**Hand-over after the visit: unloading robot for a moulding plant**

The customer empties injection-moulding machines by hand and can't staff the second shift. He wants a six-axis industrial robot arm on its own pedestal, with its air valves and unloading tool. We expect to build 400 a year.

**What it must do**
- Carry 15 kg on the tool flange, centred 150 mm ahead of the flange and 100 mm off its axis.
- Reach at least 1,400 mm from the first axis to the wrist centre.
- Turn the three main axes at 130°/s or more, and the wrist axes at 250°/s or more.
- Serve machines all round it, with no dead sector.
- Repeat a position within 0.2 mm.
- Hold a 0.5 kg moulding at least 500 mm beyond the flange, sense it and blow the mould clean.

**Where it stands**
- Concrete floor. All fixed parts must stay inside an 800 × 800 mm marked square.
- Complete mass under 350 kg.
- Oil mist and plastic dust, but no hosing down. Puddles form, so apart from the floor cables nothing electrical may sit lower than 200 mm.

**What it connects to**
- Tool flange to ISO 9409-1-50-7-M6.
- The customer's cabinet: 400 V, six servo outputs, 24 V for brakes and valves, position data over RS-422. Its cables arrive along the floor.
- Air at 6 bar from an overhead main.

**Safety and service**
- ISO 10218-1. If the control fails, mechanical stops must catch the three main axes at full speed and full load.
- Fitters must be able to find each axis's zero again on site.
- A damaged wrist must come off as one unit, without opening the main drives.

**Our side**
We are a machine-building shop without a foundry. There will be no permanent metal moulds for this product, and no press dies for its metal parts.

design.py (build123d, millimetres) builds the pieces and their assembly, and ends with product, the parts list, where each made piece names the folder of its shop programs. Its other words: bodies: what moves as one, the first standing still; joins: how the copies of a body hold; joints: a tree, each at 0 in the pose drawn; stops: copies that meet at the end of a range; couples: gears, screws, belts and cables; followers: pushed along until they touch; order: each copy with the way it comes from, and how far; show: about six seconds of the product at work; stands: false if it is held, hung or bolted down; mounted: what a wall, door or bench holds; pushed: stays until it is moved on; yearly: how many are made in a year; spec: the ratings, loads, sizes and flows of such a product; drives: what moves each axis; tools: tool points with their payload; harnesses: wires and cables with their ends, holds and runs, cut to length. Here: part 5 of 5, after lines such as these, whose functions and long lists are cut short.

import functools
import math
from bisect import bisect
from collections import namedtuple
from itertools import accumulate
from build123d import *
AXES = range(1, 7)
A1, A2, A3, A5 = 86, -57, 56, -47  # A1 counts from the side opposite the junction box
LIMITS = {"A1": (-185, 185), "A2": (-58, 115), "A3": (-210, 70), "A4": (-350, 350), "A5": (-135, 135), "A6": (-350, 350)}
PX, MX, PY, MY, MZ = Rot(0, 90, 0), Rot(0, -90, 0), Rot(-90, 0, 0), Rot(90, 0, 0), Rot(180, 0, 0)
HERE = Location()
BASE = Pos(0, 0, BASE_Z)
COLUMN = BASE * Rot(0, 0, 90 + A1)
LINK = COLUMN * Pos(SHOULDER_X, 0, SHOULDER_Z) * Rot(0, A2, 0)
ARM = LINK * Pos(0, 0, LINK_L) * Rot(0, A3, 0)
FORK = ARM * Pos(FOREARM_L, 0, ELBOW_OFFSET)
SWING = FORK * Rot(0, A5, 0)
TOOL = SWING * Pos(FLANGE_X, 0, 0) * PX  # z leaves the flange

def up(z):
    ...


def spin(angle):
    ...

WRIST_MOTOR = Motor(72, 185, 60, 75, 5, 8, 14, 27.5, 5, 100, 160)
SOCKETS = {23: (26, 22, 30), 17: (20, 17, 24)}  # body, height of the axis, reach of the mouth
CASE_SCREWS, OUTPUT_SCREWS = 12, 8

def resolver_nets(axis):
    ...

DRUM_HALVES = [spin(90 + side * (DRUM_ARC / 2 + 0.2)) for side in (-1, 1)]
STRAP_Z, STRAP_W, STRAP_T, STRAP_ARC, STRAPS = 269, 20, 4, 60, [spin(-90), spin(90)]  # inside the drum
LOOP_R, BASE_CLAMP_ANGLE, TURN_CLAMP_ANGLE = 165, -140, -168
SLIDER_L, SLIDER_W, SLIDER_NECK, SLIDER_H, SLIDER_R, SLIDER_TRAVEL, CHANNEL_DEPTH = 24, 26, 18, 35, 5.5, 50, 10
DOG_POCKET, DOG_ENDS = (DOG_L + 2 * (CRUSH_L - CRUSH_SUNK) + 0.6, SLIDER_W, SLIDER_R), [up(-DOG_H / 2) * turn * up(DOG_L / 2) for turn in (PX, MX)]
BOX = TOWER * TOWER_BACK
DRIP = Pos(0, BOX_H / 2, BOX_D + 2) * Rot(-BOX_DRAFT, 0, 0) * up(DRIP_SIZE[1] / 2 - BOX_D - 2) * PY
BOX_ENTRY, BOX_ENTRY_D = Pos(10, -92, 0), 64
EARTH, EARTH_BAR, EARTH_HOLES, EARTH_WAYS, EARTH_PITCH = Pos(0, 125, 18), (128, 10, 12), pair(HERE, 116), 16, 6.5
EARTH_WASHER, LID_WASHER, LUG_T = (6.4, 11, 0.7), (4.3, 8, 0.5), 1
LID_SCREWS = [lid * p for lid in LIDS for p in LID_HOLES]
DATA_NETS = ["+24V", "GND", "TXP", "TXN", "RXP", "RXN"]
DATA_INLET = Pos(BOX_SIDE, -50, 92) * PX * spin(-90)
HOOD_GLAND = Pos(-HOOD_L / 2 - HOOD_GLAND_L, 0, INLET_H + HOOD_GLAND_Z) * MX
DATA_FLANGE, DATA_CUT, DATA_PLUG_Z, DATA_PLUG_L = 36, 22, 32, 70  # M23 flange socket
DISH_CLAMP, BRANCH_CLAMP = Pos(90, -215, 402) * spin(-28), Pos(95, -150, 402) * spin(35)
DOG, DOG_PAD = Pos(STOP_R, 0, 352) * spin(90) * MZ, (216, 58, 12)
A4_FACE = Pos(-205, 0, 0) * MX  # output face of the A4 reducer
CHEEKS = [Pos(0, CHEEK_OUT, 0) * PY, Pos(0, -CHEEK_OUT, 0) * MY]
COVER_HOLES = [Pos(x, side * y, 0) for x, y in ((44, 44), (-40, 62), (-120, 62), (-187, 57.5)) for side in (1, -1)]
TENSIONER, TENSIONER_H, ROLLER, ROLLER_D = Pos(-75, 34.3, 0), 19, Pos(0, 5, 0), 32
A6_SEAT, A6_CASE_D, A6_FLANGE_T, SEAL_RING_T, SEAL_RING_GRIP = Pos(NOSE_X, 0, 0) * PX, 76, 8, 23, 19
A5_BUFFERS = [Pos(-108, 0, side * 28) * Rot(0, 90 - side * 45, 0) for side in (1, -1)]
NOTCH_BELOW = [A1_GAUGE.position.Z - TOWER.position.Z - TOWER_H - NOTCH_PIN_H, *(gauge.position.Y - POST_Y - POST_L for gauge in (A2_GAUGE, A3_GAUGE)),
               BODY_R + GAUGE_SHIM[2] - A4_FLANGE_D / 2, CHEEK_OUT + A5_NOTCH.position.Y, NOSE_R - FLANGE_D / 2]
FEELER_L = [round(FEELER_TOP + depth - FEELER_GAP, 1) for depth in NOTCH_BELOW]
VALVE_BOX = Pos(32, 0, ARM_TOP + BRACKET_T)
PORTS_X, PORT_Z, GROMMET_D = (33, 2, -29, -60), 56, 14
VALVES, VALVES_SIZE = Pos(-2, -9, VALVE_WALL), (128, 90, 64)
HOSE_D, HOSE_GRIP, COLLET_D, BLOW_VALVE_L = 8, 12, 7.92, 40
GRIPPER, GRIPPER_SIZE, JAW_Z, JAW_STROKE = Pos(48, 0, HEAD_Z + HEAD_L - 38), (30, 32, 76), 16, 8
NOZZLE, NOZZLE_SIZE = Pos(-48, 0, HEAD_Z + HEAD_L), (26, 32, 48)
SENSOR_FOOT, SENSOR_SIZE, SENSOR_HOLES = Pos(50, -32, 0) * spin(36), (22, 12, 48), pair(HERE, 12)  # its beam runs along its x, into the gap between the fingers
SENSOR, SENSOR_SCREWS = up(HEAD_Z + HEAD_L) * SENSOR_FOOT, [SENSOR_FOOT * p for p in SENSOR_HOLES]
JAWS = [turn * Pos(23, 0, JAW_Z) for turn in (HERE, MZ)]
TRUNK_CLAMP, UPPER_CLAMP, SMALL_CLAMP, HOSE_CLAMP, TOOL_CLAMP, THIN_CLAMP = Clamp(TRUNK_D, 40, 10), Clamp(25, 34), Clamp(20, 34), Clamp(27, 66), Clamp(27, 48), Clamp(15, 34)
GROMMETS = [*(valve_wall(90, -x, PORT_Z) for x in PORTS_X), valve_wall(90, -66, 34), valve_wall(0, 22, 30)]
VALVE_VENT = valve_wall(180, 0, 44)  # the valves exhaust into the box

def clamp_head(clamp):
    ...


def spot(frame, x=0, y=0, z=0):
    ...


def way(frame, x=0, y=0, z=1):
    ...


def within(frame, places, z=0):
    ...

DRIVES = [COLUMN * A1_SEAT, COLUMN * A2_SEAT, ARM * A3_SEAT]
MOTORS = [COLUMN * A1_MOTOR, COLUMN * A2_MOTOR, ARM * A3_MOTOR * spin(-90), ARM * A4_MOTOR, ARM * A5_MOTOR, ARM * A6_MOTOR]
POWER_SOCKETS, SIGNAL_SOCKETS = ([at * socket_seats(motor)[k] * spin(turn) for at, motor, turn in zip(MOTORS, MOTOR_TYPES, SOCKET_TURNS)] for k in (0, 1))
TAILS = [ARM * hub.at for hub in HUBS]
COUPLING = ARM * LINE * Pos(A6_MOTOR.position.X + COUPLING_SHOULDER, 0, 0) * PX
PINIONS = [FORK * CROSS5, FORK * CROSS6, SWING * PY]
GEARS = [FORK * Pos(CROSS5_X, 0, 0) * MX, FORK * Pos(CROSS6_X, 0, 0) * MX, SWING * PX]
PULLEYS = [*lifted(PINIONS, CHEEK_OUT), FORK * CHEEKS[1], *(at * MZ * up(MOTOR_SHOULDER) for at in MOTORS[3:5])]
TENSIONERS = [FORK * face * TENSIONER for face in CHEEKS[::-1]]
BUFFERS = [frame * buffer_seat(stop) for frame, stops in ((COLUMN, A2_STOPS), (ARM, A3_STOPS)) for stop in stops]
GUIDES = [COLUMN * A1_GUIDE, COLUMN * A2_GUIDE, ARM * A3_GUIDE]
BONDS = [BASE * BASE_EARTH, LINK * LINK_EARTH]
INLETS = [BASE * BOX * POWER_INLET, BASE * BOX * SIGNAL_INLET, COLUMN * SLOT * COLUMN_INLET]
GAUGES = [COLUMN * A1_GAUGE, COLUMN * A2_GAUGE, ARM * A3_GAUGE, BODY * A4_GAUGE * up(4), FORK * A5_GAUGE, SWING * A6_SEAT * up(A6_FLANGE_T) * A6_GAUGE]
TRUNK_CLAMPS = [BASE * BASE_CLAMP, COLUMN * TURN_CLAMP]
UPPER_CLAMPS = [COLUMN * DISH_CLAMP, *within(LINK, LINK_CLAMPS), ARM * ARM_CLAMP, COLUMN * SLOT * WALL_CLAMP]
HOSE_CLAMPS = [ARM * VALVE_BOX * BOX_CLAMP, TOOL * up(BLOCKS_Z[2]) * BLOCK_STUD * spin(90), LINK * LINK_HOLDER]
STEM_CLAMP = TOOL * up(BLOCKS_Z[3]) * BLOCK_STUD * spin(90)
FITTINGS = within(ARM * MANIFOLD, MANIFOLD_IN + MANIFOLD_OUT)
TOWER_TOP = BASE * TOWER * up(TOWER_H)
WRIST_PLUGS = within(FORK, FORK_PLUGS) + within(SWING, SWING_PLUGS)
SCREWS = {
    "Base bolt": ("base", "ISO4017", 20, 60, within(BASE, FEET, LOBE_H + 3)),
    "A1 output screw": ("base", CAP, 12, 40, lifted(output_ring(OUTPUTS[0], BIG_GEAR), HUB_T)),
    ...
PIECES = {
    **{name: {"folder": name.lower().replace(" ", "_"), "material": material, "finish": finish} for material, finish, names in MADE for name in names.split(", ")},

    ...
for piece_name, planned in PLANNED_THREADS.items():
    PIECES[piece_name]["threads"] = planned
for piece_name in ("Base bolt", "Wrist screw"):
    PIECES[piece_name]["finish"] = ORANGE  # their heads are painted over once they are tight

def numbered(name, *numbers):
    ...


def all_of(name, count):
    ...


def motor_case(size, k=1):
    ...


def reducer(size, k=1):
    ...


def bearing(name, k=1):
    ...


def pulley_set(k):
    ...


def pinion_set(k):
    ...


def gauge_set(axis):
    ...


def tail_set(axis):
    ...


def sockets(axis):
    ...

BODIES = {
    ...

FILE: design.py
    "link": ["Link arm-1", "Main reducer output-2", "Elbow reducer output-1", *all_of("Link cover", 2), *all_of("Link gasket", 2), *all_of("Cover spacer", 12), *all_of("Stop post", 2), "Earth lock washer-4", *numbered("Harness clamp", 2, 3),
             "Conduit clamp-2", *all_of("A2 washer", OUTPUT_SCREWS), *all_of("A3 washer", OUTPUT_SCREWS)],
    "arm": ["Arm housing-1", "Sight plug-1", "Elbow reducer case-1", "Elbow O-ring-1", "Input seal-3", *motor_case("Elbow"), *motor_case("Wrist"), *motor_case("Wrist", 2), *motor_case("Hand"),
            *sockets(3), *sockets(4), *sockets(5), *sockets(6), "A4 motor belt-1", "A5 motor belt-1", "Wrist body-1", "Wrist dowel-1", "Gauge shim-1", "A4 reducer case-1",
            *all_of("A4 tail bearing outer", 2), *all_of("A5 tail bearing outer", 2), "Belt cover-1", "Belt gasket-1", *all_of("Belt cover spacer", 2), *all_of("Nut plate", 2), *all_of("Stop buffer", 2), *numbered("Buffer sleeve", 3, 4),
            *gauge_set(3), *gauge_set(4), "Gauge bush-9", "A4 snap ring-1", "A5 snap ring-1",
            "Harness clamp-4", "Conduit clamp-1", "Clamp nut-2", "Valve bracket-1", "Valve box-1", "Valve lid-1", "Valve gasket-1", *numbered("Cover spacer", 13, 14, 15, 16), "Valve vent-1", "Valve terminal-1", *all_of("Grommet", len(GROMMETS)),
            "Air manifold-1", *all_of("Air fitting", 3), "Blow valve-1", "Valve coil-1", "Supply coil-1", "Blow coil-1"],
    "fork": ["Fork-1", "A4 reducer output-1", "Bearing sleeve-1", "Tube bearing outer-1", *all_of("Wrist cover", 2), *all_of("Wrist buffer", 2), *all_of("Pinion cartridge", 2),
             *all_of("Pinion bearing outer", 4), "Cheek bearing outer-1", "A5 reducer case-1", "A5 wrist belt-1", "A6 wrist belt-1", *gauge_set(5),
             "Nose bearing outer-1", "Nose shim-1", *all_of("Plug washer", 2), "Tube seal-1", *all_of("Pinion seal", 2), *all_of("Pinion shim", 4), *all_of("Fork O-ring", 3),
             *all_of("Tensioner hub", 2), *all_of("Wrist gasket", 2), *all_of("Gasket washer", 2 * len(COVER_HOLES))],
    "A5 tensioner": ["Tensioner roller-1"],
    "A6 tensioner": ["Tensioner roller-2"],
    "swing": ["Swing housing-1", "A5 reducer output-1", "Trunnion-1", "Cheek bearing inner-1", *numbered("Pinion bearing outer", 5, 6), "A6 reducer case-1", "Seal ring-1", "Flange seal-1",
              *gauge_set(6), "Pinion seal-3", *numbered("Pinion shim", 5, 6), "Trunnion O-ring-1", "A5 O-ring-1", "A6 O-ring-1", *numbered("Plug washer", 3, 4)],
    "flange": ["Tool flange-1", "A6 reducer output-1", "Tool dowel-1", "Tool adapter-1", "Tool stem-1", *all_of("Stem block", 4), *all_of("Tool stay", 2), "Head boss-1", "Head plate-1",
               "Adapter pin-1", "Head pin-1", "Blow nozzle-1", "Part sensor-1", "Gripper body-1", "Tool clamp-1", "Stem clamp-1"],
    "upper jaw": ["Gripper jaw-1", "Finger-1"],
    "lower jaw": ["Gripper jaw-2", "Finger-2"],
    "A1 rotor": ["Main rotor-1", "Main reducer input-1"],
    "A2 rotor": ["Main rotor-2", "Main reducer input-2"],
    "A3 rotor": ["Elbow rotor-1", "Elbow reducer input-1"],
    "A4 rotor": ["Wrist rotor-1", *pulley_set(5)],
    "A5 rotor": ["Wrist rotor-2", *pulley_set(6)],
    "A4 shaft": ["A4 shaft-1", *tail_set(4), "A4 drive hub-1", "A4 reducer input-1"],
    "A5 shaft": ["A5 shaft-1", *tail_set(5), "Hollow mitre gear-1", "Tube key-1", "Tube bearing inner-1", "Rod bearing outer-1", "Rod seal-1"],
    "A6 shaft": ["A6 shaft-1", "Coupling-1", "Hand rotor-1", "Mitre gear-1", "Gear key-1", "Rod bearing inner-1", "Rod spacer-1", "Nose bearing inner-1"],
    "A5 cross shaft": pinion_set(1),
    "A6 cross shaft": pinion_set(2),
    "A6 idler": pinion_set(3),
    "A5 input": ["A5 reducer input-1", *pulley_set(4)],
    "A6 input": ["A6 reducer input-1", "Mitre gear-2", "Gear washer-1"],
}
for screw_name, (screw_body, *_, screw_places) in SCREWS.items():
    BODIES[screw_body] += all_of(screw_name, len(screw_places))

CRUSH_BLOCKS = all_of("Shoulder buffer", 2) + all_of("Stop buffer", 2)
JOINS = [
    # MAG fillet welds
    *([f"{a}-{k}", f"{b}-{k}", "weld"] for a, b in (("Floor plate", "Foot plate"), ("Foot plate", "Leg"), ("Leg", "Leg cap")) for k in (1, 2, 3, 4)),
    *([f"Leg cap-{k + 2}", f"Pad-{k}", "weld"] for k in (1, 2, 3)), ["Outrigger-1", "Cross beam-1", "weld"], ["Outrigger-1", "Leg cap-5", "weld"],
    *([beam, f"Leg-{k}", "weld"] for beam, legs in (("Side beam-1", (1, 4)), ("Side beam-2", (2, 3)), ("Cross beam-1", (1, 2)), ("Cross beam-2", (3, 4))) for k in legs),
    *([a, b, "press"] for a, b in (
        ("Base dowel-1", "Pad-1"), ("Base dowel-2", "Pad-2"), ("Tool dowel-1", "Tool flange-1"), ("Input seal-1", "Column-1"), ("Input seal-2", "Column-1"), ("Input seal-3", "Arm housing-1"),
        ("Flange seal-1", "Seal ring-1"), ("Entry gland-1", "Junction box-1"), ("Tower dowel-1", "Base-1"), ("Tower dowel-2", "Base-1"), ("Notch pin-1", "Stop tower-1"),
        ("Stop post-1", "Link arm-1"), ("Stop post-2", "Link arm-1"), ("Wrist dowel-1", "Wrist body-1"), ("Tube seal-1", "Bearing sleeve-1"), ("Rod seal-1", "Hollow mitre gear-1"),
        ("Tube bearing inner-1", "A5 shaft-1"), ("Rod bearing inner-1", "A6 shaft-1"), ("Nose bearing inner-1", "A6 shaft-1"), ("Cheek bearing outer-1", "Fork-1"), ("Cheek bearing inner-1", "Trunnion-1"),
        ("Hollow mitre gear-1", "A5 shaft-1"), ("Mitre gear-1", "A6 shaft-1"),
        ("Adapter pin-1", "Tool adapter-1"), ("Adapter pin-1", "Tool stem-1"), ("Head pin-1", "Head boss-1"), ("Head pin-1", "Tool stem-1"),
        ("Supply coil-1", "Air fitting-1"), ("Blow coil-1", "Air fitting-2"), ("Valve coil-1", "Air fitting-3"), ("Valve coil-1", "Valve terminal-1"))),
    ["Sight plug-1", "Belt cover-1", "snap"], ["A4 snap ring-1", "Arm housing-1", "snap"], ["A5 snap ring-1", "Arm housing-1", "snap"], ["Entry potting-1", "Entry gland-1", "glue"],
    *([f"Buffer sleeve-{k}", block, "press"] for k, block in enumerate(CRUSH_BLOCKS, 1)),
    *([block, "Tool stem-1", "clamp"] for block in all_of("Stem block", 4)),
    *([f"Pinion bearing inner-{k}", f"Mitre pinion-{(k + 1) // 2}", "press"] for k in range(1, 7)),
    *([f"Pinion seal-{k}", housing, "press"] for k, housing in enumerate(("Pinion cartridge-1", "Pinion cartridge-2", "Trunnion-1"), 1)),
    *([f"A{axis} tail bearing inner-{k}", f"A{axis} pulley-1", "press"] for axis in (4, 5) for k in (1, 2)),
    *([f"Gauge bush-{k}", housing, "press"] for k, housing in enumerate([*all_of("Gauge cartridge", 6), "Column-1", "Column-1", "Arm housing-1"], 1)),
]


def put(names, frame=HERE, travel=60):
    """A step of the assembly: the copies come in along the frame's z."""
    return {"put": [names] if isinstance(names, str) else names, "from": way(frame), "travel": travel}


def put_each(names, places, travel):
    """Copies that don't touch, in one step for each way in."""
    steps = {}
    for name, place in zip(names, places):
        steps.setdefault(tuple(round(v, 3) for v in way(place)), put([], place, travel))["put"].append(name)
    return list(steps.values())


def drive_in(*names):
    return [step for name in names for step in put_each(all_of(name, len(SCREWS[name][4])), SCREWS[name][4], SCREWS[name][3] + 2)]


def reach_in(name, sides=None, lift=5):
    """Screws that are brought over their holes from one side; on a ring, from outside it."""
    *_, length, places = SCREWS[name]
    return [{"put": [f"{name}-{k}"], "path": [[(length + lift) * v for v in way(place)], [250 * v for v in way(side)]]}
            for k, (place, side) in enumerate(zip(places, sides or [p * PX for p in places]), 1)]


def group(name, first, *steps):
    return {"group": name, "steps": [{"put": [first] if isinstance(first, str) else first}, *steps]}


def fit_pulley(k):
    return [put(name, PULLEYS[k - 1], 20) for name in pulley_set(k)]


def fit_wrist_belt(axis, *pulleys):
    """The belt slides onto its open pulleys from the side; their discs follow."""
    return [put(f"A{axis} wrist belt-1", PULLEYS[pulleys[0] - 1], 20), *(step for k in pulleys for step in fit_pulley(k)[1:])]


def fit_motor(axis, size, k=1, extra=()):
    name, at = f"A{axis} motor", MOTORS[axis - 1]
    return [group(name, [*motor_case(size, k), f"{size} rotor-{k}"], put(sockets(axis), at * PY, 10), *extra), put("@" + name, at, 36 if axis == 4 else 60)]


def stretch_on(name):
    return {"put": [name], "in_place": "opened"}


def pinion_groups(k, housing, cord, *first):
    at = PINIONS[k - 1]
    return [group(f"housing {k}", housing, *first, put(f"Pinion seal-{k}", at * MZ, 15), put(f"Pinion shim-{2 * k - 1}", at * MZ, 10), stretch_on(cord)),
            group(f"pinion {k}", f"Mitre pinion-{k}", put(bearing("Pinion", 2 * k - 1), at, 62), put(f"Pinion spacer-{k}", at, 55), put(f"@housing {k}", at, 62), put(f"Pinion shim-{2 * k}", at, 25),
                  put(bearing("Pinion", 2 * k), at, 25), put(f"Pinion key-{k}", at * PX, 10), fit_pulley(k)[0])]


def fit_gauge(axis):
    at, (cartridge, *inside) = GAUGES[axis - 1], gauge_set(axis)
    return [group(f"gauge {axis}", cartridge, *(put(name, at, FEELER_L[axis - 1] + 6) for name in inside)), put(f"@gauge {axis}", at, NOTCH_BELOW[axis - 1] + 2)]


def fit_buffer(k):
    return [group(f"buffer {k}", CRUSH_BLOCKS[k - 1], put(f"Buffer sleeve-{k}", BUFFERS[k - 1] * MZ, 10)), put(f"@buffer {k}", BUFFERS[k - 1], 15)]


def fit_tail(axis):
    at, name = TAILS[axis - 4] * MZ, f"A{axis} tail"
    return [group(name, f"A{axis} pulley-1", put(bearing(name), at, 20), put(f"{name} spacer-1", at, 20), put(bearing(name, 2), at, 20)), put("@" + name, ARM * MX, 140),
            put(f"A{axis} snap ring-1", ARM * MX, 30)]


ORDER = [
    # pedestal
    {"put": all_of("Floor plate", 4)},
    *(put(all_of(name, count), HERE, 120) for name, count in (("Foot plate", 4), ("Leg", 4), ("Side beam", 2), ("Cross beam", 2), ("Outrigger", 1), ("Leg cap", 5), ("Pad", 3))),
    put(all_of("Floor anchor", 12)), put(all_of("Base dowel", 2)),
    # column with the A1 gear, upside down on a bench; the base is bolted to it through the pillar
    group("A1 reducer", reducer("Main"), stretch_on("Main O-ring-1")),
    group("base", "Base-1", put(all_of("Tower dowel", 2)), put("Stop tower-1"), *drive_in("Tower screw"), put("Notch pin-1"), put("Stop slider-1"), put("Stop keeper-1"), *drive_in("Keeper screw"),
          put("Trunk clamp-1", HERE, 15), put("Earth lock washer-3"), *drive_in("Base earth screw")),
    group("column", "Column-1", *reach_in("Column oil plug", [DRIVES[1], DRIVES[1], HERE, DRIVES[1]]), *put_each(numbered("Gauge bush", 7, 8), [at * MZ for at in GUIDES], 10), *fit_gauge(2),
          put(["Harness clamp-1", "Branch clamp-1"], HERE, 15), *fit_buffer(1), *fit_buffer(2), *drive_in("A2 buffer screw"),
          put("@A1 reducer", MZ), *drive_in("A1 case screw"), put("Trunk clamp-2", MZ, 15), put("@base", MZ, 100), *drive_in("A1 output screw"), put("Drain pipe-1", MZ, 280), put("Drain cap-1", MZ, 20)),
    put("@column"), put(all_of("Base washer", 3)), *reach_in("Base bolt"), put("Input seal-1"), *fit_motor(1, "Main"), *drive_in("A1 motor screw"),
    group("A2 reducer", reducer("Main", 2), stretch_on("Main O-ring-2"), *drive_in("A2 output plug")),
    put("@A2 reducer", COLUMN * MY, 170), *drive_in("A2 case screw"), put("Input seal-2", DRIVES[1]), *fit_motor(2, "Main", 2), *drive_in("A2 motor screw"),
    # link arm
    group("link arm", "Link arm-1", put(all_of("Stop post", 2), LINK * PY, 70), put([*numbered("Harness clamp", 2, 3), "Earth lock washer-4"], LINK * MY, 15),
          *drive_in("Link earth screw"), put("Conduit clamp-2", HOSE_CLAMPS[2], 15)),
    put("@link arm", LINK * MY), put(all_of("A2 washer", OUTPUT_SCREWS), LINK * MY, 110), *drive_in("A2 output screw"),
    # arm
    group("A3 reducer", reducer("Elbow"), stretch_on("Elbow O-ring-1")),
    group("arm", "Arm housing-1", put("@A3 reducer", ARM * MY, 130), *drive_in("A3 case screw", "Arm oil plug"), put("Input seal-3", DRIVES[2]), put("Gauge bush-9", GUIDES[2] * MZ, 30),
          *fit_gauge(3), *fit_buffer(3), *fit_buffer(4), *drive_in("A3 buffer screw")),
    put("@arm", ARM * PY), put(all_of("A3 washer", OUTPUT_SCREWS), LINK * MY, 110), *drive_in("A3 output screw"),
    put(all_of("Link gasket", 2), LINK * MY), put(all_of("Cover spacer", 12), LINK * MY), put(all_of("Link cover", 2), LINK * MY), *drive_in("Link cover screw"), *fit_motor(3, "Elbow"), *drive_in("A3 motor screw"),
    # belt housing: with its motor slid inward, each belt goes through the open end round the motor's pulley, slides onto the shaft's, and is tensioned before the screws are tightened
    *fit_tail(4), *fit_tail(5), put(all_of("Nut plate", 2), ARM * PY, 80), *fit_motor(4, "Wrist", 1, fit_pulley(5)), *fit_motor(5, "Wrist", 2, fit_pulley(6)),
    {"put": ["A4 motor belt-1", "A5 motor belt-1"], "in_place": "wound"}, *reach_in("Wrist motor screw", [ARM * PY] * 8, WRIST_MOTOR.length + 10),
    put("Belt gasket-1", ARM * PY), put(all_of("Belt cover spacer", 2), ARM * PY), put("Belt cover-1", ARM * PY), *drive_in("Belt cover screw"), put("Sight plug-1", ARM * PY, 15),
    # wrist, on a bench; it plugs into the arm as one unit
    group("sleeve", "Bearing sleeve-1", put("Tube seal-1", FORK * PX, 10), stretch_on("Fork O-ring-3")),
    group("shafts", "A5 shaft-1", put(bearing("Tube"), FORK * PX, 25), put("Tube key-1", GEARS[0] * PX, 10), put("@sleeve", FORK * PX, 25), put("Hollow mitre gear-1", FORK * PX, 20),
          put("Rod seal-1", FORK * PX, 12), put("A6 shaft-1", FORK * MX, 630), put(bearing("Rod"), FORK * PX, 95),
          put("Rod spacer-1", FORK * PX, 90), put("Gear key-1", GEARS[1] * PX, 10), put("Mitre gear-1", FORK * PX, 65), put(bearing("Nose"), FORK * PX, 10)),
    group("A5 reducer", reducer("A5"), stretch_on("A5 O-ring-1")),
    group("A6 reducer", reducer("A6"), stretch_on("A6 O-ring-1"), put("Mitre gear-2", SWING * MX, 25), put("Gear washer-1", SWING * MX, 10), *drive_in("Gear screw"),
          put("Tool flange-1", TOOL, 10), *drive_in("Flange screw")),
    group("seal ring", "Seal ring-1", put("Flange seal-1", SWING * MX, 15), *fit_gauge(6)),
    *pinion_groups(1, "Pinion cartridge-1", "Fork O-ring-1"), *pinion_groups(2, "Pinion cartridge-2", "Fork O-ring-2"),
    # the cheek bearing is pressed onto the bare trunnion, which stands on its lip; later a sleeve on the outer ring presses both into the fork
    *pinion_groups(3, "Trunnion-1", "Trunnion O-ring-1", put(bearing("Cheek"), FORK * MY, 50)),
    group("wrist", "Fork-1", *put_each(all_of("Wrist buffer", 2), within(FORK, A5_BUFFERS), 10), *fit_gauge(5), put("Nose shim-1", FORK * MX, 120), put("@shafts", FORK * MX, 120),
          put(reducer("A4"), FORK * MX, 560), put("A4 drive hub-1", FORK * MX, 500), *drive_in("A4 output screw", "Drive hub screw"),
          put("Wrist body-1", FORK * MX, 560), *drive_in("A4 case screw"), put("Gauge shim-1", GAUGES[3], 10), *fit_gauge(4),
          put("Wrist dowel-1", FORK * MX, 15), put("A4 shaft-1", FORK * MX, 500), put("Swing housing-1", SWING * PX, 140), put("@A5 reducer", FORK * MY), *drive_in("A5 case screw", "A5 output screw"),
          put("@pinion 3", FORK * PY), *drive_in("Trunnion screw"), put("@A6 reducer", TOOL, 100), put("@seal ring", TOOL, 30), *drive_in("A6 case screw"),
          put("@pinion 1", FORK * MY), put("@pinion 2", FORK * PY), *drive_in("Cartridge screw"), fit_pulley(4)[0], *fit_wrist_belt(5, 1, 4), *fit_wrist_belt(6, 2, 3),
          *(put([f"Tensioner hub-{k}", f"Tensioner roller-{k}"], at, 25) for k, at in enumerate(TENSIONERS, 1)), *drive_in("Tensioner screw"),
          *put_each(all_of("Wrist gasket", 2), within(FORK, CHEEKS), 30), *put_each(all_of("Gasket washer", 2 * len(COVER_HOLES)), [FORK * face for face in CHEEKS for _ in COVER_HOLES], 30),
          *put_each(all_of("Wrist cover", 2), within(FORK, CHEEKS), 30), *drive_in("Wrist cover screw"),
          *put_each(all_of("Plug washer", 4), WRIST_PLUGS, 10), *drive_in("Fork oil plug", "Swing oil plug")),
    put("@wrist", ARM * PX, 430), *reach_in("Wrist screw"), put("Harness clamp-4", UPPER_CLAMPS[3], 12),
    *fit_motor(6, "Hand", 1, [put("Coupling-1", COUPLING, 30), *drive_in("Coupling screw")]), *reach_in("Hand motor screw", [ARM * MY] * 4, WRIST_MOTOR.length),
    group("junction box", "Junction box-1", put("Drip cover-1", BASE * BOX * DRIP), *drive_in("Drip cover screw")),
    put("@junction box", MY), put(all_of("Earth lock washer", 2), MY, 130), put("Earth bar-1", MY, 130), *drive_in("Box screw", "Earth screw"),
    put("Entry gland-1", MY, 140), put("Resolver board-1", MY, 130), *drive_in("Board screw"),
    *(put([f"Connector housing-{k}", f"Connector hood-{k}"], INLETS[k - 1], 20) for k in (1, 2)), *drive_in("Inlet screw"),
    put(["Data socket-1", "Data plug-1"], PX, 20), *drive_in("Data socket screw"),
    group("slot cover", "Slot cover-1", put(["Connector housing-3", "Connector hood-3"], INLETS[2], 20), *reach_in("Column inlet screw", within(INLETS[2], [PX, MX, MX, PX])),
          put("Harness clamp-5", UPPER_CLAMPS[4], 15), put("Clamp nut-1", UPPER_CLAMPS[4] * MZ, 100)),
    put("@slot cover"), *drive_in("Slot cover screw"),
    # valve box
    put("Valve bracket-1", ARM), *drive_in("Bracket screw"), put("Valve box-1", ARM), *drive_in("Front valve box screw", "Rear valve box screw"), put("Valve terminal-1", ARM, 90),
    *drive_in("Valve screw"), *put_each(all_of("Grommet", len(GROMMETS)), within(ARM * VALVE_BOX, GROMMETS), 10), put("Valve vent-1", ARM * VALVE_BOX * VALVE_VENT, 10), put("Conduit clamp-1", HOSE_CLAMPS[0], 15),
    put("Clamp nut-2", HOSE_CLAMPS[0] * MZ, 15),
    put("Air manifold-1", ARM * PY), *drive_in("Manifold screw"), *put_each([*all_of("Air fitting", 3), "Blow valve-1"], FITTINGS, 10), {"put": ["Valve coil-1"], "in_place": "threaded"},
    # tool
    put("Tool dowel-1", TOOL), put("Tool adapter-1", TOOL), *drive_in("Adapter screw"), put("Tool stem-1", TOOL, 80), put("Adapter pin-1", TOOL * PX, 100),
    put("Stem block-1", TOOL, 520), put("Stem block-2", TOOL, 490),
    group("stays", "Stem block-3", put(all_of("Tool stay", 2), TOOL), put("Stem block-4", TOOL), *drive_in("Stay screw")),
    *drive_in("Block screw"), put("@stays", TOOL, 400), *drive_in("Stem clamp screw"), put("Head boss-1", TOOL), put("Head pin-1", TOOL * PX), *drive_in("Stem set screw"),
    put("Head plate-1", TOOL), put("Blow nozzle-1", TOOL * MX), put("Part sensor-1", TOOL * MY), *drive_in("Sensor screw"),
    put(["Gripper body-1", *all_of("Gripper jaw", 2)], TOOL * PX), *drive_in("Head screw"), put(all_of("Finger", 2), TOOL * PX), *drive_in("Upper finger screw", "Lower finger screw"),
    put("Stem clamp-1", STEM_CLAMP, 15), put("Tool clamp-1", HOSE_CLAMPS[1], 15),
    # the harnesses are laid here, and resin seals the junction box's entry and the gaps in the valve box's grommets; then the covers
    {"put": ["Entry potting-1"], "in_place": "poured"},
    *(group(f"liner {k}", f"Drum liner-{k}", put(f"Drum strap-{k}", at * PX, 10)) for k, at in enumerate(STRAPS, 1)),
    {**put("@liner 1", PY, 300), "turn": {"at": spot(BASE), "axis": way(BASE), "angle": 180}}, put("@liner 2", PY, 300),
    *({"put": [f"Drum half-{k}"], "path": [spot(half, 40), spot(half, 230, side * 100)]} for k, half, side in zip((1, 2), DRUM_HALVES, (1, -1))), *drive_in("Drum screw", "Strap screw"),
    group("dog", "Stop dog-1", *put_each(all_of("Crush tube", 2), within(COLUMN * DOG, DOG_ENDS), 10)),
    *({"put": [name], "path": [[0, 0, -50], [200 * v for v in way(COLUMN * PX)]]} for name in ("@dog", "Stop keeper-2")), *drive_in("Dog keeper screw"), *fit_gauge(1),
    put("Box gasket-1", MY), put(all_of("Lid spacer", len(LID_SCREWS)), MY), put(all_of("Box lid", 2), MY), put(all_of("Lid lock washer", len(LID_SCREWS)), MY),
    *drive_in("Lid screw"), put("Valve gasket-1", ARM), put(numbered("Cover spacer", 13, 14, 15, 16), ARM), put("Valve lid-1", ARM), *drive_in("Valve lid screw"),
    *({"put": [name], "in_place": "threaded"} for name in ("Supply coil-1", "Blow coil-1")),
]


def hinge(name, on, frame, moves=None, pose=0):
    joint = {"name": name, "type": "hinge", "on": on, "moves": moves or name, "at": spot(frame), "axis": way(frame)}
    return {**joint, "range": [limit - pose for limit in LIMITS[name]]} if name in LIMITS else joint


JOINTS = [
    hinge("A1", "base", DRIVES[0], "column", A1), hinge("A2", "column", DRIVES[1], "link", A2), hinge("A3", "link", DRIVES[2], "arm", A3),
    hinge("A4", "arm", FORK * A4_FACE * MZ, "fork"), hinge("A5", "fork", FORK * PY, "swing", A5), hinge("A6", "swing", TOOL, "flange"),
    {"name": "stop slider", "type": "slide", "on": "base", "moves": "stop slider", "at": spot(TOWER_TOP), "axis": [1, 0, 0], "range": [-SLIDER_TRAVEL, SLIDER_TRAVEL]},
    *({"name": name, "type": "slide", "on": "flange", "moves": name, "at": spot(TOOL * GRIPPER * jaw), "axis": way(TOOL * GRIPPER * jaw, z=-1), "range": [0, JAW_STROKE]}
      for name, jaw in zip(("upper jaw", "lower jaw"), JAWS)),
    hinge("A1 rotor", "column", MOTORS[0]), hinge("A2 rotor", "column", MOTORS[1]), hinge("A3 rotor", "arm", MOTORS[2]),
    hinge("A4 shaft", "arm", TAILS[0] * MZ), hinge("A4 rotor", "arm", MOTORS[3]),
    hinge("A5 input", "fork", PULLEYS[3] * MZ), hinge("A5 cross shaft", "fork", PULLEYS[0] * MZ), hinge("A5 shaft", "fork", FORK * A4_FACE), hinge("A5 rotor", "arm", MOTORS[4]),
    hinge("A6 input", "swing", SWING * A6_SEAT), hinge("A6 idler", "swing", PULLEYS[2]), hinge("A6 cross shaft", "fork", PULLEYS[1]), hinge("A6 shaft", "fork", FORK * A4_FACE),
    *(hinge(f"A{k} tensioner", "fork", at * ROLLER) for k, at in enumerate(TENSIONERS, 5)),
]


def geared(follows, drive, ratio, size, k=1):
    return {"follows": follows, "drive": drive, "ratio": ratio, "between": [f"{size} reducer input-{k}", f"{size} reducer output-{k}"], "unit": True}

# The A5 motor also turns with A4, and the A6 motor with A4 and A5, which the controller allows for; each train is listed from its own axis
COUPLES = [
    geared("A1 rotor", "A1", 125, "Main"), geared("A2 rotor", "A2", -125, "Main", 2), geared("A3 rotor", "A3", 125, "Elbow"),
    geared("A4 shaft", "A4", -80, "A4"), geared("A5 input", "A5", -80, "A5"), geared("A6 input", "A6", -30, "A6"),
    {"follows": "A4 rotor", "drive": "A4 shaft", "between": ["Pulley-5", "A4 pulley-1"], "belt": "A4 motor belt-1"},
    {"follows": "A5 cross shaft", "drive": "A5 input", "between": ["Pulley-1", "Pulley-4"], "belt": "A5 wrist belt-1"},
    {"follows": "A5 shaft", "drive": "A5 cross shaft", "ratio": 1, "between": ["Hollow mitre gear-1", "Mitre pinion-1"]},
    {"follows": "A5 rotor", "drive": "A5 shaft", "between": ["Pulley-6", "A5 pulley-1"], "belt": "A5 motor belt-1"},
    {"follows": "A6 idler", "drive": "A6 input", "ratio": -1, "between": ["Mitre pinion-3", "Mitre gear-2"]},
    {"follows": "A6 cross shaft", "drive": "A6 idler", "between": ["Pulley-2", "Pulley-3"], "belt": "A6 wrist belt-1"},
    {"follows": "A6 shaft", "drive": "A6 cross shaft", "ratio": -1, "between": ["Mitre gear-1", "Mitre pinion-2"]},
]


# ================================================================ wiring
def points(frame, *places):
    return [spot(frame, *p) for p in places]


def end(copy, by, at, x=0, y=0, z=0, **words):
    return {"on": copy, "by": by, "at": spot(at, x, y, z), "out": way(at), **words}


def open_end(frame, place, out):
    return {"by": "open", "at": spot(frame, *place), "out": way(frame, *out)}


def motor_plug(axis, signal):
    size = 17 if signal or axis > 3 else 23
    _, height, mouth = SOCKETS[size]
    at = (SIGNAL_SOCKETS if signal else POWER_SOCKETS)[axis - 1] * Pos(mouth, 0, height) * PX
    return end(sockets(axis)[signal], f"M{size} {12 if signal else 7}", at, keyed="coded inserts and cut lengths")


def held(copy, at, clamp):
    return {"by": copy, "at": spot(at, z=clamp.height), "along": way(at * clamp_head(clamp) * PX)}


def breakout(frame, place, along):
    return {"at": spot(frame, *place), "along": way(frame, *along)}


def cable(kind, d, start, finish, nets, colours, amps, pins=range(1, 10), far_pins=range(1, 10)):
    return {"kind": kind, "d": d, "from": start, "to": finish, "cores": [[net, str(a), str(b), colour, load] for net, a, b, colour, load in zip(nets, pins, far_pins, colours, amps)]}


def motor_cores(axis):
    """Net, pin where the jacket ends, where it lands, colour and amps."""
    nets = [f"U{axis}", f"V{axis}", f"W{axis}", f"BRAKE{axis}", "BRAKE_0V", "PE", "PE"]
    lands = [*(f"power.{pin}" for pin in (3 * axis - 2, 3 * axis - 1, 3 * axis, 19 + 2 * axis, 20 + 2 * axis)), f"earth.{2 * axis}", f"earth.{2 * axis + 1}"]
    return list(zip(nets, range(7 * axis - 6, 7 * axis + 1), lands, MOTOR_COLOURS, [MOTOR_CABLES[axis - 1][2]] * 3 + [0.6, 0.6, 0, 0]))


def motor_cable(axis):
    (size, d, _), (nets, pins, _, colours, amps) = MOTOR_CABLES[axis - 1], zip(*motor_cores(axis))
    return cable(f"6x{size} screened robot cable", d, "jackets", f"motor{axis}", nets, colours, amps, pins)


def hose(d, start, finish, colour="blue"):
    return {"kind": f"{colour} PU hose {d}x{d - 2}", "d": d, "from": start, "to": finish}


INSIDE = BASE * BOX
CORE_COLOURS = ["white", "brown", "green", "yellow", "grey", "pink", "blue", "red"]  # DIN 47100
MOTOR_COLOURS = ["black", "brown", "grey", "red", "blue", "green-yellow", "clear"]  # the last is the sleeve of the screen's tail
MOTOR_CABLES = [(1.5, 10, 6)] * 2 + [(0.75, 8.1, 3.5)] + [(0.75, 8.1, 1.8)] * 3  # section, diameter, amps
VALVE_NETS = ["+24V_IO", "0V_IO", "VALVE1", "VALVE2", "VALVE3", "VALVE4", "PART", "PE"]
VALVE_FACE = ARM * VALVE_BOX * Pos(0, VALVES.position.Y + VALVES_SIZE[1] / 2, 0) * PY
A1_LOOP = [spot(BASE * spin(angle), LOOP_R, 0, z) for angle, z in ((-170, 65), (-200, 65), (-225, 65), (-255, 98), (-267, 178), (-255, 259), *((a, 292) for a in range(-225, -10, 25)))]

# Supply rails, all from the cabinet, whose two-channel stop circuit cuts the servo stages and so closes the brakes:
#   motor phases, 400 V from six servo stages: 6 A (A1, A2), 3.5 A (A3), 1.8 A (A4 to A6); left hood, then one power cable a motor
#   brakes, 24 V 0.6 A each from the brake output: a pair in each power cable
#   board, 24 V 0.1 A, fused on the board: data plug to J7; its 5 V converter feeds the bridge that excites the resolvers, which it reads with their thermistors on J1 to J6
#   valves and part sensor, 24 V 0.3 A from the cabinet's I/O: right hood, connector on the column, valve terminal, sensor and solenoid leads
#   earth: one wire from the left hood's frame to the earth bar, which has a terminal each for the motors' earth cores, their screens, the base and the link arm;
#     the lids are bonded by toothed washers, the valve terminal by its own core, and the resolvers' screens by the board's screws. At a motor each screen ends on its plug's shell.
# The cabinet, which is left out, holds the fuses of the servo stages, the brakes and the I/O.
# Air at 6 bar comes through two coils from the plant's main, which is left out, to the manifold. One bore feeds the valve terminal, whose first valve works the gripper
# (two are spare); the other feeds the blow valve and its hose.
ROBOT_HARNESS = {
    "name": "Robot harness", "after": "Tool clamp-1",
    "ends": {
        **{name: end(f"Connector housing-{k}", "heavy-duty 33", INLETS[k - 1], z=-12, drawn=f"Connector housing-{k}", out=way(INLETS[k - 1] * MZ), amps=10, fitted_in_place=True, keyed="coding pins")
           for k, name in enumerate(("power", "signals", "shelf"), 1)},
        "hood": end("Connector housing-3", "heavy-duty 33", INLETS[2] * HOOD_GLAND, drawn="Connector hood-3", amps=10),
        "jackets": {"by": "strip", "at": spot(INSIDE, -12, 0, 100), "along": way(INSIDE, 0, 1, 0)},
        "earth": end("Earth bar-1", "ferrule", INSIDE * EARTH * Pos(0, -EARTH_BAR[1] / 2, EARTH_BAR[2] / 2) * MY, pitch=EARTH_PITCH, row=way(INSIDE * PX)),
        **{name: end(f"Earth lock washer-{k}", "ring M6", at * up(EARTH_WASHER[2]) * PX, row=way(at)) for k, name, at in zip((3, 4), ("base bond", "link bond"), BONDS)},
        "valves": end("Valve terminal-1", "screw", VALVE_FACE, 58, -34, pitch=2.5, row=way(ARM)),
        **{f"board{k}": {"board": "Resolver board-1", "ref": f"J{k}", "keyed": "cut lengths and axis tags"} for k in AXES},
        **{f"motor{k}": motor_plug(k, 0) for k in AXES}, **{f"resolver{k}": motor_plug(k, 1) for k in AXES},
    },
    "holds": {
        **{f"trunk{k}": held(f"Trunk clamp-{k}", at, TRUNK_CLAMP) for k, at in enumerate(TRUNK_CLAMPS, 1)},
        **{f"clamp{k}": held(f"Harness clamp-{k}", at, UPPER_CLAMP) for k, at in enumerate(UPPER_CLAMPS, 1)},
        "branch": held("Branch clamp-1", COLUMN * BRANCH_CLAMP, SMALL_CLAMP),
        "entry": {"by": "Entry potting-1", "after": "Entry potting-1", "at": spot(INSIDE * BOX_ENTRY), "along": way(INSIDE)}, "fan": breakout(INSIDE, (10, -30, 72), (0, 1, 0)),
        "slot": breakout(COLUMN, (-85, -148, 360), (0.6, -0.35, 0.7)), "window": breakout(COLUMN, (155, 185, 468), (-0.15, 0.7, 0.7)),
        "tail": breakout(ARM, (-70, 92, 80), (-1, 0, 0)), "conduit": held("Conduit clamp-2", HOSE_CLAMPS[2], HOSE_CLAMP),
    },
    "runs": [
        {"via": ["jackets", 160, *points(INSIDE, (-10, -30, 98)), "entry"], "cover": "ties"},
        ["signals", 290, *points(INSIDE, (40, 70, 70), (48, 10, 100), (35, -50, 75)), "entry"], ["entry", 112, "fan"],
        ["jackets", 120, *points(INSIDE, (-20, 55, 100)), "power"], ["jackets", 155, *points(INSIDE, (-5, 50, 85), (0, 80, 40)), "earth"],
        ["entry", 145, *points(BASE, (20, -195, 70)), "base bond"], ["clamp2", 110, "link bond"],
        *(["fan", length, f"board{k}"] for k, length in zip(AXES, (115, 100, 105, 95, 85, 90))),
        {"via": ["entry", 220, *points(BASE, (-5, -190, 80), (-70, -150, 75)), "trunk1"], "cover": "braid"},
        {"via": ["trunk1", 1300, *A1_LOOP, "trunk2"], "cover": "spiral"}, {"via": ["trunk2", 160, "slot"], "cover": "braid"},
        ["slot", 145, *points(COLUMN, (-55, -188, 420)), "shelf"],
        {"via": ["slot", 218, *points(COLUMN, (-30, -165, 420)), "branch", 380, *points(COLUMN, (160, -65, 445), (165, 100, 440)), "window"], "cover": "ties"},
        ["window", 265, *points(COLUMN, (175, 205, 540), (170, 135, 575)), "motor1"], ["window", 300, *points(COLUMN, (165, 200, 560), (150, 125, 625)), "resolver1"],
        ["window", 163, *points(COLUMN, (140, 216, 513), (160, 229, 563)), "motor2"], ["window", 195, *points(COLUMN, (165, 260, 550)), "resolver2"],
        {"via": ["slot", 212, *points(COLUMN, (-30, -185, 420)), "clamp1", 620, *points(COLUMN, (230, -255, 480), (300, -275, 620), (230, -260, 730)), "clamp2", 242, "clamp3",
                 760, *points(LINK, (20, -280, 585), (110, -330, 645), (220, -320, 600), (250, -230, 515)), *points(ARM, (258, -120, 77)), "clamp4"], "cover": "braid"},
        ["clamp4", 360, *points(ARM, (195, 110, 85), (160, 170, 155), (100, 175, 150)), "motor3"], ["clamp4", 345, *points(ARM, (185, 130, 70), (135, 210, 120), (90, 220, 115)), "resolver3"],
        ["clamp4", 155, *points(ARM, (180, 80, 75)), "motor4"], ["clamp4", 170, *points(ARM, (208, 60, 36), (228, 88, 75)), "resolver4"],
        {"via": ["clamp4", 345, *points(ARM, (160, 80, 62), (50, 90, 75)), "tail"], "cover": "braid"},
        ["tail", 85, "motor5"], ["tail", 150, *points(ARM, (-140, 107, 90)), "resolver5"], ["tail", 175, *points(ARM, (-128, 50, 86)), "motor6"], ["tail", 190, *points(ARM, (-160, 50, 88)), "resolver6"],
        ["hood", 265, *points(COLUMN, (-200, -185, 482), (-172, -218, 428), (-115, -239, 415)), "clamp5"],
        {"via": ["clamp5", 970, *points(COLUMN, (-85, -290, 565), (-90, -420, 630), (-55, -530, 670), (40, -585, 760), (105, -525, 840), (95, -390, 880)), "conduit"], "cover": "grey conduit 20"},
        ["conduit", 116, "clamp3"],
        ["clamp4", 490, *points(ARM, (200, 110, 65), (170, 165, 150), (115, 155, 260), (98, 89, 285)), "valves"],
    ],
    "cables": [
        *map(motor_cable, AXES),
        *(cable("8x0.14 screened twisted pair robot cable", 5.4, f"board{k}", f"resolver{k}", resolver_nets(k), [*CORE_COLOURS, MOTOR_COLOURS[-1]], [0.06] * 2 + [0.002] * 6 + [0]) for k in AXES),
        *(cable("8x0.34 grey robot cable", 7, start, finish, VALVE_NETS, [*CORE_COLOURS[:7], "green-yellow"], [0.3] * 8) for start, finish in (("signals", "shelf"), ("hood", "valves"))),
    ],
    "wires": [
        *([net, f"jackets.{pin}", land, f"{MOTOR_CABLES[k - 1][0]} mm2 {colour}", amps] for k in AXES for net, pin, land, colour, amps in motor_cores(k)),
        ["PE", "power.33", "earth.1", "2.5 mm2 green-yellow"],  # after the 32 poles comes the frame's earth terminal
        *(["PE", f"earth.{EARTH_WAYS - k}", f"{name} bond.1", "2.5 mm2 green-yellow flex"] for k, name in enumerate(("base", "link"))),
    ],
}
DATA_LEAD = {
    "name": "Data lead", "after": "Tool clamp-1",
    "ends": {"socket": end("Data socket-1", "M23 12", INSIDE * DATA_INLET * MZ, z=12, drawn="Data socket-1"), "board": {"board": "Resolver board-1", "ref": "J7"}},
    "runs": [{"via": ["socket", 100, "board"], "cover": "twisted"}],
    "wires": [[net, f"socket.{k}", f"board.{k}", f"AWG24 {colour}", 0.1 if k < 3 else 0.03] for k, (net, colour) in enumerate(zip(DATA_NETS, CORE_COLOURS), 1)],
}
TOOL_HARNESS = {
    "name": "Tool harness", "after": "Tool clamp-1",
    "ends": {
        **{name: end("Valve terminal-1", by, VALVE_FACE, x, -PORT_Z, fitted_in_place=True) for name, by, x in zip(("shut", "input", "open"), ("fitting", "M8 3", "fitting"), PORTS_X[1:])},
        **{name: end("Gripper body-1", "fitting", TOOL * GRIPPER * MZ, 0, y, GRIPPER_SIZE[2] / 2) for name, y in (("jaws open", 8), ("jaws shut", -8))},
        "sensor": end("Part sensor-1", "M8 3", TOOL * SENSOR * MZ, z=SENSOR_SIZE[2]),
        "blow": end("Blow valve-1", "fitting", FITTINGS[3], z=BLOW_VALVE_L), "nozzle": end("Blow nozzle-1", "fitting", TOOL * NOZZLE * MZ, z=NOZZLE_SIZE[2]),
    },
    "holds": {
        "box": held("Conduit clamp-1", HOSE_CLAMPS[0], HOSE_CLAMP), "tool": held("Tool clamp-1", HOSE_CLAMPS[1], TOOL_CLAMP), "stem": held("Stem clamp-1", STEM_CLAMP, THIN_CLAMP),
    },
    "runs": [
        *([name, length, *points(ARM * VALVE_BOX, (x, 95, PORT_Z)), "box"] for name, x, length in zip(("shut", "input", "open"), PORTS_X[1:], (145, 115, 162))),
        {"via": ["box", 1690, *points(ARM, (-7, 180, 172), (6, 235, 105), (69, 275, 58), (175, 270, -8), (257, 265, -102), (330, 255, -195), (410, 230, -236), (501, 200, -222), (576, 195, -151),
                                   (660, 150, -65), (705, 122, 57), (725, 112, 183), (760, 90, 310)), "tool"], "cover": "grey conduit 20"},
        ["blow", 1500, *points(ARM, (310, 110, 335), (411, 130, 183), (457, 130, 77), (563, 125, -12), (650, 120, 35), (715, 110, 183), (755, 90, 310)), "tool"],
        {"via": ["tool", 116, "stem"], "cover": "ties"},
        *(["stem", length, name] for name, length in (("jaws open", 215), ("jaws shut", 205), ("sensor", 235), ("nozzle", 230))),
    ],
    "cables": [hose(6, "open", "jaws open"), hose(6, "shut", "jaws shut"), hose(8, "blow", "nozzle", "brown"),
               cable("3x0.25 robot cable", 4.4, "input", "sensor", ["+24V_IO", "PART", "0V_IO"], ["brown", "black", "blue"], [0.05] * 3, (1, 4, 3), (1, 4, 3))],
}
SOLENOID_LEAD = {
    "name": "Solenoid lead", "after": "Tool clamp-1",
    "ends": {"output": end("Valve terminal-1", "M8 3", VALVE_FACE, PORTS_X[0], -PORT_Z, fitted_in_place=True, keyed="cut lengths and tags"),
             "solenoid": end("Blow valve-1", "lead", FITTINGS[3] * Pos(9, 0, 20) * PX)},
    "runs": [["output", 430, *points(ARM, (65, 105, 307), (110, 135, 295), (230, 120, 285), (315, 75, 320)), "solenoid"]],
    "cables": [cable("2x0.25 robot cable", 4, "output", "solenoid", ["VALVE4", "0V_IO"], ["black", "blue"], [0.09] * 2, (4, 3))],
}


def floor_cable(name, kind, d, amps, plug, x, *route, **holds):
    return {"name": name, "ends": {"plug": plug, "cabinet": open_end(HERE, (x, -530, d / 2), (-0.2, 1, 0.15))}, "holds": holds, "runs": [["plug", *route, "cabinet"]],
            "cables": [{"kind": kind, "d": d, "from": "plug", "to": "cabinet", "amps": amps}]}


HOOD_ENDS = [end(f"Connector housing-{k}", "heavy-duty 33", INLETS[k - 1] * HOOD_GLAND, drawn=f"Connector hood-{k}", amps=10) for k in (1, 2)]
DATA_END = end("Data socket-1", "M23 12", INSIDE * DATA_INLET * up(DATA_PLUG_Z) * PX, z=DATA_PLUG_L, drawn="Data plug-1")
FLOOR_CABLES = [
    floor_cable("Motor floor cable", "black motor cable", 22, 6, HOOD_ENDS[0], 70, 610, [-150, -346, 260], [-70, -350, 120], [30, -410, 40]),
    floor_cable("Signal floor cable", "grey control cable", 12, 0.3, HOOD_ENDS[1], 45, 720, [150, -315, 380], [120, -365, 390], [100, -372, 470], [88, -362, 565], [20, -352, 595], [-90, -360, 585],
                "tape", 620, [-145, -380, 260], [-70, -390, 110], [10, -440, 30], tape={"by": "tape", "on": "Connector hood-1", "at": [-158, -374, 480], "along": [0, 0, -1]}),
    floor_cable("Data floor cable", "grey screened control cable", 14, 0.1, DATA_END, 95, 400, [105, -345, 185], [85, -400, 55]),
]
HARNESSES = [ROBOT_HARNESS, DATA_LEAD, TOOL_HARNESS, SOLENOID_LEAD, *FLOOR_CABLES]

product = {
    "name": "Six-axis industrial robot, 15 kg, on its pedestal",
    "yearly": 400,
    "pieces": PIECES,
    "bodies": BODIES,
    "joins": JOINS,
    "joints": JOINTS,
    "couples": COUPLES,
    "followers": [{"joint": "stop slider", "between": ["Stop slider-1", "Stop dog-1"], "pushed": True}],
    # The dog on the slider, the posts on the blocks and the wrist buffers stop A1, A2, A3 and A5 only beyond the controller's limits.
    "stops": [*({"joint": "stop slider", "at": end, "between": ["Stop slider-1", "Stop tower-1"]} for end in (-SLIDER_TRAVEL, SLIDER_TRAVEL)),
              *({"joint": name, "at": end, "between": [f"Gripper jaw-{k}", "Gripper body-1"]} for k, name in enumerate(("upper jaw", "lower jaw"), 1) for end in (0, JAW_STROKE))],
    "drives": [
        {"joint": "A1", "by": ["Main motor-1", "Main rotor-1"], "rated": 1000, "peak": 2500, "speed": 152, "brake": True},
        {"joint": "A2", "by": ["Main motor-2", "Main rotor-2"], "rated": 1000, "peak": 2500, "speed": 152, "brake": True},
        {"joint": "A3", "by": ["Elbow motor-1", "Elbow rotor-1"], "rated": 410, "peak": 1000, "speed": 152, "brake": True},
        {"joint": "A4", "by": ["Wrist motor-1", "Wrist rotor-1"], "rated": 85, "peak": 240, "speed": 284, "brake": True},
        {"joint": "A5", "by": ["Wrist motor-2", "Wrist rotor-2"], "rated": 75, "peak": 170, "speed": 293, "brake": True, "with": "A4"},
        {"joint": "A6", "by": ["Hand motor-1", "Hand rotor-1"], "rated": 25, "peak": 60, "speed": 604, "brake": True, "with": "A4"},  # and with A5
        *({"joint": name, "by": ["Gripper body-1", f"Gripper jaw-{k}"], "rated": 90, "peak": 110, "speed": 100} for k, name in enumerate(("upper jaw", "lower jaw"), 1)),
    ],
    "tools": [{"on": "Tool flange-1", "at": spot(TOOL), "payload_kg": 15}],
    "harnesses": HARNESSES,
    "order": ORDER,
    "show": [
        {"move": {"A2": 60, "A3": -45, "A5": 32, "A6": 90}, "seconds": 1.2},
        {"move": {"upper jaw": JAW_STROKE, "lower jaw": JAW_STROKE}, "seconds": 0.3},
        {"move": {"A2": 25, "A3": -25, "A5": 47}, "seconds": 0.8},
        {"move": {"A1": -120, "A2": 90, "A3": -45, "A4": 90, "A5": 100, "A6": -90}, "seconds": 1.8},
        {"move": {"upper jaw": 0, "lower jaw": 0}, "seconds": 0.3},
        {"move": {"A1": 0, "A2": 0, "A3": 0, "A4": 0, "A5": 0, "A6": 0}, "seconds": 1.8},
    ],
    "stands": False,
    "mounted": [*all_of("Floor plate", 4), *all_of("Floor anchor", 12)],
    # 235 kg of robot; pedestal, valve box and tool are estimated at 77 kg.
    "spec": {"grams": 312000, "mates": [["Tool flange-1", "PCD 50"]],
             "flows": [{"of": "air", "bar": 6, "in": spot(a), "out": spot(b), "bore": 4} for a, b in zip(FITTINGS[:2], FITTINGS[2:])]},
}
